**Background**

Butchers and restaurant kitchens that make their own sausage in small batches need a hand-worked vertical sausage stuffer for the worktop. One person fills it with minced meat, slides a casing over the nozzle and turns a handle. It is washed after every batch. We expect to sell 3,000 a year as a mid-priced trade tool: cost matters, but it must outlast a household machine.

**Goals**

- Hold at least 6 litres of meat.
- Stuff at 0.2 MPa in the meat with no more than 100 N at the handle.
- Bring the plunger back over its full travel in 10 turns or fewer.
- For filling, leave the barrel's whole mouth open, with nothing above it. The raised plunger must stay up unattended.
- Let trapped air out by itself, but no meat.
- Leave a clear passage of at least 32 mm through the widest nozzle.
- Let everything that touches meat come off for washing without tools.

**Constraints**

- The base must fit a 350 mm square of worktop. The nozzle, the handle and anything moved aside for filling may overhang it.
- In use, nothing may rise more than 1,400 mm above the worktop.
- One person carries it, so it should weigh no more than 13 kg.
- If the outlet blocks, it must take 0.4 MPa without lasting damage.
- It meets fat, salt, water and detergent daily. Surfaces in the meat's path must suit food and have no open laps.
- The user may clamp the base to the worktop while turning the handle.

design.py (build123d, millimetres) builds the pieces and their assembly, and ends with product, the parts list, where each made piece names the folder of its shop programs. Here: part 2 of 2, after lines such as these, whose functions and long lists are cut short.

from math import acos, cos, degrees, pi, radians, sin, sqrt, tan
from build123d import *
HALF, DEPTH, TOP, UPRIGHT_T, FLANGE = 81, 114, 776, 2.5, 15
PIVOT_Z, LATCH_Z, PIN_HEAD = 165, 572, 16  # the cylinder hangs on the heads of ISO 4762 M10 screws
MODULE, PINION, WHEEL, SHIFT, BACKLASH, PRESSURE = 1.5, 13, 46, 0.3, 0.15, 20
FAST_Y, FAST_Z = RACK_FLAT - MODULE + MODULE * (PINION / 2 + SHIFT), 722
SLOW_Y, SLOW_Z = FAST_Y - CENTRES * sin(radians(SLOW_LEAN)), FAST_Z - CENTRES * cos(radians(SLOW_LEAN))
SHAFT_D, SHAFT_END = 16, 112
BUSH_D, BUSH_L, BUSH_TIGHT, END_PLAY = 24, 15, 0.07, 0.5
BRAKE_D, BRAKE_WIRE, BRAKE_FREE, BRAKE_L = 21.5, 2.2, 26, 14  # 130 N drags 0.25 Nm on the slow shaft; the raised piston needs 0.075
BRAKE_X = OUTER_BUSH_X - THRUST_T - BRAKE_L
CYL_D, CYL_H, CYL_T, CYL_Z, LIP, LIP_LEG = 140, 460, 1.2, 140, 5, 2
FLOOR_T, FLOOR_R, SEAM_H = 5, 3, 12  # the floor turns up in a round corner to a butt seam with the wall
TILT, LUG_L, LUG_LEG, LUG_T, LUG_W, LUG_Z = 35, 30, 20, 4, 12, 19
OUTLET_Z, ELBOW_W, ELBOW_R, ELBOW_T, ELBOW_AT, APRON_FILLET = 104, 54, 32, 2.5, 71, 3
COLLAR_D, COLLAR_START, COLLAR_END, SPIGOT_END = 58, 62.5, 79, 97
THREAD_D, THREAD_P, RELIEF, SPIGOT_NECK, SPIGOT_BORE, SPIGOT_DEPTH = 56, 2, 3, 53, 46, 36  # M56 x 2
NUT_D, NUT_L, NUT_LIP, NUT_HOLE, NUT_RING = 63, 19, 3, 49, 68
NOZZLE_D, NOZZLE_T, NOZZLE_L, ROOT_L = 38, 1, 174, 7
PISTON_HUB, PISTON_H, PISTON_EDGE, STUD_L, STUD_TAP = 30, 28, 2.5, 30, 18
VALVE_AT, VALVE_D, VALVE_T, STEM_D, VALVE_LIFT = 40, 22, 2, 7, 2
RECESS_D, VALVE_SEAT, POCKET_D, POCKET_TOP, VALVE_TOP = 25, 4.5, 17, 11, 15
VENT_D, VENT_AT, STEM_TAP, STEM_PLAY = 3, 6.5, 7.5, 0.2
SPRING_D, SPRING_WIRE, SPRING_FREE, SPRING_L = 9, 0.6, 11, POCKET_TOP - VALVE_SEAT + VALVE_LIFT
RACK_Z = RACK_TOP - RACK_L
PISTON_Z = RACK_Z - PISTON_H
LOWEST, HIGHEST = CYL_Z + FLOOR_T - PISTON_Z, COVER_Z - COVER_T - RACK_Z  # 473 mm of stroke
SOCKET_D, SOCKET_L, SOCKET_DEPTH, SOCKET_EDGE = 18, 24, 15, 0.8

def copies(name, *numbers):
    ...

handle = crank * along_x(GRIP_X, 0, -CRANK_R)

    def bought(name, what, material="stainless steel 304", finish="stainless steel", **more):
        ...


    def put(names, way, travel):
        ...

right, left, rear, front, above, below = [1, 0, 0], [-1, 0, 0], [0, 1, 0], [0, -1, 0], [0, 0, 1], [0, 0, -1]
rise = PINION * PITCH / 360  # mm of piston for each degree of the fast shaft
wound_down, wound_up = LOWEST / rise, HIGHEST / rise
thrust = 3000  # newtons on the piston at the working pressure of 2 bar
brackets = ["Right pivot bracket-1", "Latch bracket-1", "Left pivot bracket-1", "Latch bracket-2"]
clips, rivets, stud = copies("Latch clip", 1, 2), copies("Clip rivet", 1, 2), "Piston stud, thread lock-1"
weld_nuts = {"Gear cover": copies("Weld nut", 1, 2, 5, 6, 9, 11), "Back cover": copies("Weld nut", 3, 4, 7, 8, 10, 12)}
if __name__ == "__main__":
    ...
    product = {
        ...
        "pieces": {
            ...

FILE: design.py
            **bought("Foot bolt", "ISO4017 M10x20"), **bought("Foot washer", "ISO7089 M10"), **bought("Foot nut", "ISO4032 M10"),
            # The usual run-out of 4.5 mm would jam the nut before it clamps the upright
            **bought("Support pin", "socket cap screw ISO 4762 M10 x 16, full thread to 2.5 from the head",
                     threads=[{"male": True, "d": 10, "pitch": 1.5, "from": [0, 0, -UPRIGHT_T], "to": [0, 0, -16]}]),
            **bought("Pin nut", "ISO4035 M10"),
            **bought("Dome nut", "low-crown dome nut M10", threads=[{"male": False, "d": 10, "pitch": 1.5, "from": [0, 0, 0], "to": [0, 0, 11]}]),
            **bought("Cover screw", "ISO7045 M5x8"), **bought("Piston stud, thread lock", "ROD M10x30"), **bought("Grip nut", "ISO7040 M10"),
            **bought("Valve screw", "knurled thumb screw DIN 464 M4 x 6 with locking patch", threads=[{"male": True, "d": 4, "pitch": 0.7, "from": [0, 0, 0], "to": [0, 0, -6]}]),
            **bought("Spring pin", "spring pin ISO 8752 5 x 28", "stainless steel 420"),  # drawn squeezed to its hole, without the slot
            **bought("Clip rivet", "closed-end blind rivet ISO 16585 3.2 x 8", set=True),
            **bought("Thrust washer", "supporting ring DIN 988 16 x 22 x 1.5", "spring steel", "blackened steel"),
            **bought("Rack bush", "wrapped plain bush ISO 3547 24 x 27 x 15", "phosphor bronze", "bronze"),
            **bought("Weld nut", "square weld nut DIN 928 M5", threads=[{"male": False, "d": 5, "pitch": 0.8, "from": [0, 0, 0], "to": [0, 0, 4.2]}]),
        },
        "bodies": {
            "frame": ["Base-1"],
            "fast shaft": ["Fast shaft-1", "Gear-1", "Spring pin-1"],
            "slow shaft": ["Slow shaft-1", "Brake spring-1", *copies("Thrust washer", 2, 3)],
            "crank": ["Crank socket-1", "Crank rod-1", "Grip collar-1", "Grip nut-1"],
            "grip": ["Grip-1"],
            "rack": ["Rack-1"],
            "piston": ["Piston-1", stud, "Gasket-1", "Valve spring-1"],
            "valve": ["Valve pin-1", "Valve screw-1"],
            # The nozzle is only clamped to the elbow, and comes off with the lock nut
            "cylinder": ["Cylinder wall-1", "Cylinder floor-1", *brackets, *clips, *rivets, "Nozzle root-1", "Nozzle tube-1"],
            "lock nut": ["Lock nut-1"],
        },
        "joins": [  # the nuts are projection welded; all other welds are TIG
            *[[name, f"{cover}-1", "weld"] for cover, nuts in weld_nuts.items() for name in nuts],
            ["Stop lug-1", "Right upright-1", "weld"], ["Stop lug-2", "Left upright-1", "weld"],
            *[[f"Stop buffer-{n}", f"Stop lug-{n}", "snap"] for n in (1, 2)],
            *[[f"Corner plate-{n}", "Base-1", "weld"] for n in range(1, 5)],
            *[[f"Foot-{n}", f"Corner plate-{n}", "snap"] for n in range(1, 5)],
            *[[bush, "Gear seat-1", "press"] for bush in copies("Shaft bush", 1, 2, 3, 4) + copies("Rack bush", 1, 2)],
            ["Spring pin-1", "Gear-1", "press"], ["Spring pin-1", "Fast shaft-1", "press"],
            # The floor's butt seam is welded right through on an expanding mandrel, and rolled flush
            *[[name, "Cylinder wall-1", "weld"] for name in ("Cylinder floor-1", *brackets)],
            *[[name, "Cylinder floor-1", "weld"] for name in brackets[::2]], ["Nozzle tube-1", "Nozzle root-1", "weld"],
            ["Crank socket-1", "Crank rod-1", "weld"], ["Grip collar-1", "Crank rod-1", "weld"],
        ],
        "joints": [
            {"name": "crank", "type": "hinge", "on": "frame", "moves": "fast shaft", "at": [HALF, FAST_Y, FAST_Z], "axis": left, "range": [wound_down, wound_up],
             "holds_by": ["Brake spring-1", "Thrust washer-4"]},  # this pair sits on the slow shaft and holds through the gears
            {"name": "slow", "type": "hinge", "on": "frame", "moves": "slow shaft", "at": [HALF, SLOW_Y, SLOW_Z], "axis": left},
            {"name": "piston", "type": "slide", "on": "frame", "moves": "rack", "at": [0, 0, FAST_Z], "axis": above, "range": [LOWEST, HIGHEST]},
            # For stuffing the crank moves to the slow shaft, whose end is the same; only its seat on the fast shaft is a joint
            {"name": "crank off", "type": "slide", "on": "fast shaft", "moves": "crank", "at": [SHAFT_END, FAST_Y, FAST_Z], "axis": right,
             "range": [0, SOCKET_DEPTH + 2], "comes_out": True},
            {"name": "grip", "type": "hinge", "on": "crank", "moves": "grip", "at": handle.position, "axis": right},
            {"name": "valve", "type": "slide", "on": "piston", "moves": "valve", "at": [VALVE_AT, 0, PISTON_Z + VALVE_TOP], "axis": above,
             "range": [0, VALVE_LIFT], "holds_by": "load"},
            # Once unlatched, the cylinder also draws off its pivot pins along its own axis
            {"name": "tilt", "type": "hinge", "on": "frame", "moves": "cylinder", "at": [0, 0, PIVOT_Z], "axis": left, "range": [0, TILT],
             "after": {"crank": wound_up}, "holds_by": ["Latch clip-1", "Support pin-2"]},
            {"name": "lock nut", "type": "screw", "on": "cylinder", "moves": "lock nut", "at": [0, -SPIGOT_END, OUTLET_Z], "axis": front, "pitch": THREAD_P,
             "range": [0, 360 * (NUT_L - NUT_LIP) / THREAD_P], "comes_out": True},
            {"name": "piston off", "type": "screw", "on": "rack", "moves": "piston", "at": [0, 0, RACK_Z], "axis": below, "pitch": 1.5,
             "range": [0, 360 * (STUD_L / 2 + 1.5) / 1.5], "after": {"crank": wound_up, "tilt": TILT}, "comes_out": True},
        ],
        "couples": [
            {"follows": "piston", "drive": "crank", "ratio": rise, "between": ["Rack-1", "Fast shaft-1"]},
            {"follows": "slow", "drive": "crank", "ratio": -WHEEL / PINION, "between": ["Slow shaft-1", "Gear-1"]},
        ],
        "bends": [["Latch clip-1", "Support pin-2"], ["Latch clip-2", "Support pin-4"]],
        "stops": [
            {"joint": "piston", "at": LOWEST, "between": ["Piston-1", "Cylinder floor-1"]},
            {"joint": "piston", "at": HIGHEST, "between": ["Piston-1", "Lower cover-1"]},
            {"joint": "crank off", "at": 0, "between": ["Crank socket-1", "Fast shaft-1"]},
            {"joint": "valve", "at": 0, "between": ["Valve screw-1", "Piston-1"]},
            {"joint": "valve", "at": VALVE_LIFT, "between": ["Valve pin-1", "Piston-1"]},
            {"joint": "tilt", "at": 0, "between": ["Latch bracket-1", "Support pin-2"]},
            {"joint": "tilt", "at": TILT, "between": ["Right pivot bracket-1", "Stop buffer-1"]},
            {"joint": "lock nut", "at": 0, "between": ["Lock nut-1", "Nozzle root-1"]},
            {"joint": "piston off", "at": 0, "between": ["Piston-1", "Rack-1"]},
        ],
        "springs": [{"copy": "Valve spring-1", "from": ["piston", [VALVE_AT, 0, PISTON_Z + POCKET_TOP]], "to": ["valve", [VALVE_AT, 0, PISTON_Z + POCKET_TOP - SPRING_L]]},
                    {"copy": "Brake spring-1", "from": ["slow shaft", [BRAKE_X, SLOW_Y, SLOW_Z]], "to": ["frame", [BRAKE_X + BRAKE_L, SLOW_Y, SLOW_Z]]}],
        "order": [  # threaded pieces are turned in along their straight moves
            {"group": "cylinder", "steps": [
                {"put": ["Cylinder floor-1"]}, put("Cylinder wall-1", above, 40), put(brackets[:2], right, 30), put(brackets[2:], left, 30),
                put(clips, below, 35), put(rivets, rear, 15)]},
            {"group": "nozzle", "steps": [{"put": ["Nozzle root-1"]}, put("Nozzle tube-1", front, 10)]},
            {"group": "crank", "steps": [
                {"put": ["Crank rod-1"]}, put("Crank socket-1", left, 15), put("Grip collar-1", right, 95),
                put("Grip-1", right, 95), put("Grip nut-1", right, 15)]},
            {"group": "base", "steps": [{"put": ["Base-1"]}, put(copies("Corner plate", 1, 2, 3, 4), below, 10), put(copies("Foot", 1, 2, 3, 4), below, 10)]},
            {"group": "piston", "steps": [
                {"put": ["Piston-1"]}, put(stud, above, 20), put("Valve spring-1", below, 20), put("Valve pin-1", below, 25),
                put("Valve screw-1", above, 25), put("Gasket-1", below, 15)]},
            {"put": ["Gear seat-1"]},
            put("Rack bush-1", above, 30), put("Rack bush-2", below, 30), put("Shaft bush-2", right, 25),
            {"put": ["Shaft bush-3"], "path": [[BUSH_L, 0, 0], [0, -40, 0]]},
            put("Rack-1", below, 180), put("Gear-1", rear, 70), put("Fast shaft-1", left, 200),
            put("Spring pin-1", rear, 55), put("Thrust washer-1", left, 70), put("Shaft bush-1", left, 70),
            put("Thrust washer-2", front, 45), put("Slow shaft-1", right, 90), put("Thrust washer-3", right, 70), put("Brake spring-1", right, 70),
            put("Thrust washer-4", right, 55), put("Shaft bush-4", right, 55),
            {"group": "cover", "steps": [{"put": ["Gear cover-1"]}, put(weld_nuts["Gear cover"], rear, DEPTH)]}, put("@cover", above, 180),
            {"group": "back", "steps": [{"put": ["Back cover-1"]}, put(weld_nuts["Back cover"], front, 25)]}, put("@back", rear, 30),
            put("Lower cover-1", below, 480), put(copies("Cover screw", 9, 10, 11, 12), below, 15),
            put("@piston", below, 25), put("@cylinder", below, CYL_H),
            *[{"group": name, "steps": [{"put": [f"{name}-1"]}, put(f"Stop lug-{n}", inward, 15), put(f"Stop buffer-{n}", Vector(front).rotate(Axis.X, -TILT), 15),
                                        put(copies("Support pin", *numbers), inward, 25), put(copies("Pin nut", *numbers), out, 20), put(copies("Dome nut", *numbers), out, 20)]}
              for n, name, numbers, inward, out in ((1, "Right upright", (1, 2), left, right), (2, "Left upright", (3, 4), right, left))],
            # The rack is centred in the cylinder before the seat bolts are tightened
            put("@Right upright", right, 45), put(copies("Seat washer", 1, 2), right, 20), put(copies("Seat bolt", 1, 2) + copies("Cover screw", 1, 2, 3, 4), right, 30),
            put("@Left upright", left, 45), put(copies("Seat washer", 3, 4), left, 20), put(copies("Seat bolt", 3, 4) + copies("Cover screw", 5, 6, 7, 8), left, 30),
            put("@base", below, 20), put(copies("Foot washer", 1, 2, 3, 4), above, 20), put(copies("Foot bolt", 1, 2, 3, 4), above, 25),
            put(copies("Foot washer", 5, 6, 7, 8), below, 35), put(copies("Foot nut", 1, 2, 3, 4), below, 35),
            put("@nozzle", front, 20), put("Lock nut-1", front, 210), put("@crank", right, 25),
        ],

        "show": [
            {"move": {"crank": wound_up}, "seconds": 2}, {"move": {"tilt": TILT}, "seconds": 0.8}, {"move": {"tilt": 0}, "seconds": 0.8},
            {"move": {"crank": wound_up - 360}, "seconds": 0.5}, {"move": {"valve": VALVE_LIFT}, "seconds": 0.2}, {"move": {"crank": wound_down}, "seconds": 2.5, "steady": True},
        ],

        "spec": {  # it stands by itself, but is clamped to the bench for cranking
            "size": [None, None, 825], "grams": 13000,
            # The full thrust takes about 65 N on the slow shaft; this is what the same force gives on the fast one
            "work": [{"drive": "crank", "by": "arm", "out": "piston", "travel": HIGHEST - LOWEST, "newtons": thrust * PINION / WHEEL}],
            # There is no overload clutch: against a blocked outlet, the proof pressure of 4 bar takes 130 N on the slow shaft
            "loads": [{"in": "Cylinder wall-1", "bar": 4},
                      {"on": "Cylinder floor-1", "newtons": 2 * thrust, "way": below, "at": [0, 0, CYL_Z + FLOOR_T]},
                      {"joint": "crank", "newton_metres": thrust * MODULE * PINION / 2000}],
            # The meat goes on through the nozzle's 36 mm bore, and the air out of the open top of the cylinder
            "flows": [{"of": "minced meat", "bar": 2, "in": [0, ELBOW_R - ELBOW_AT, CYL_Z - 10], "out": [0, ROOT_L - SPIGOT_END, OUTLET_Z], "bore": 34},
                      {"of": "air", "bar": 2, "in": [0, ELBOW_R - ELBOW_AT, CYL_Z - 10], "out": [VALVE_AT, VENT_AT, PISTON_Z + VALVE_TOP - 1],
                       "open": {"valve": 0}, "shut": {"valve": VALVE_LIFT}, "bore": 1}],
        },
    }
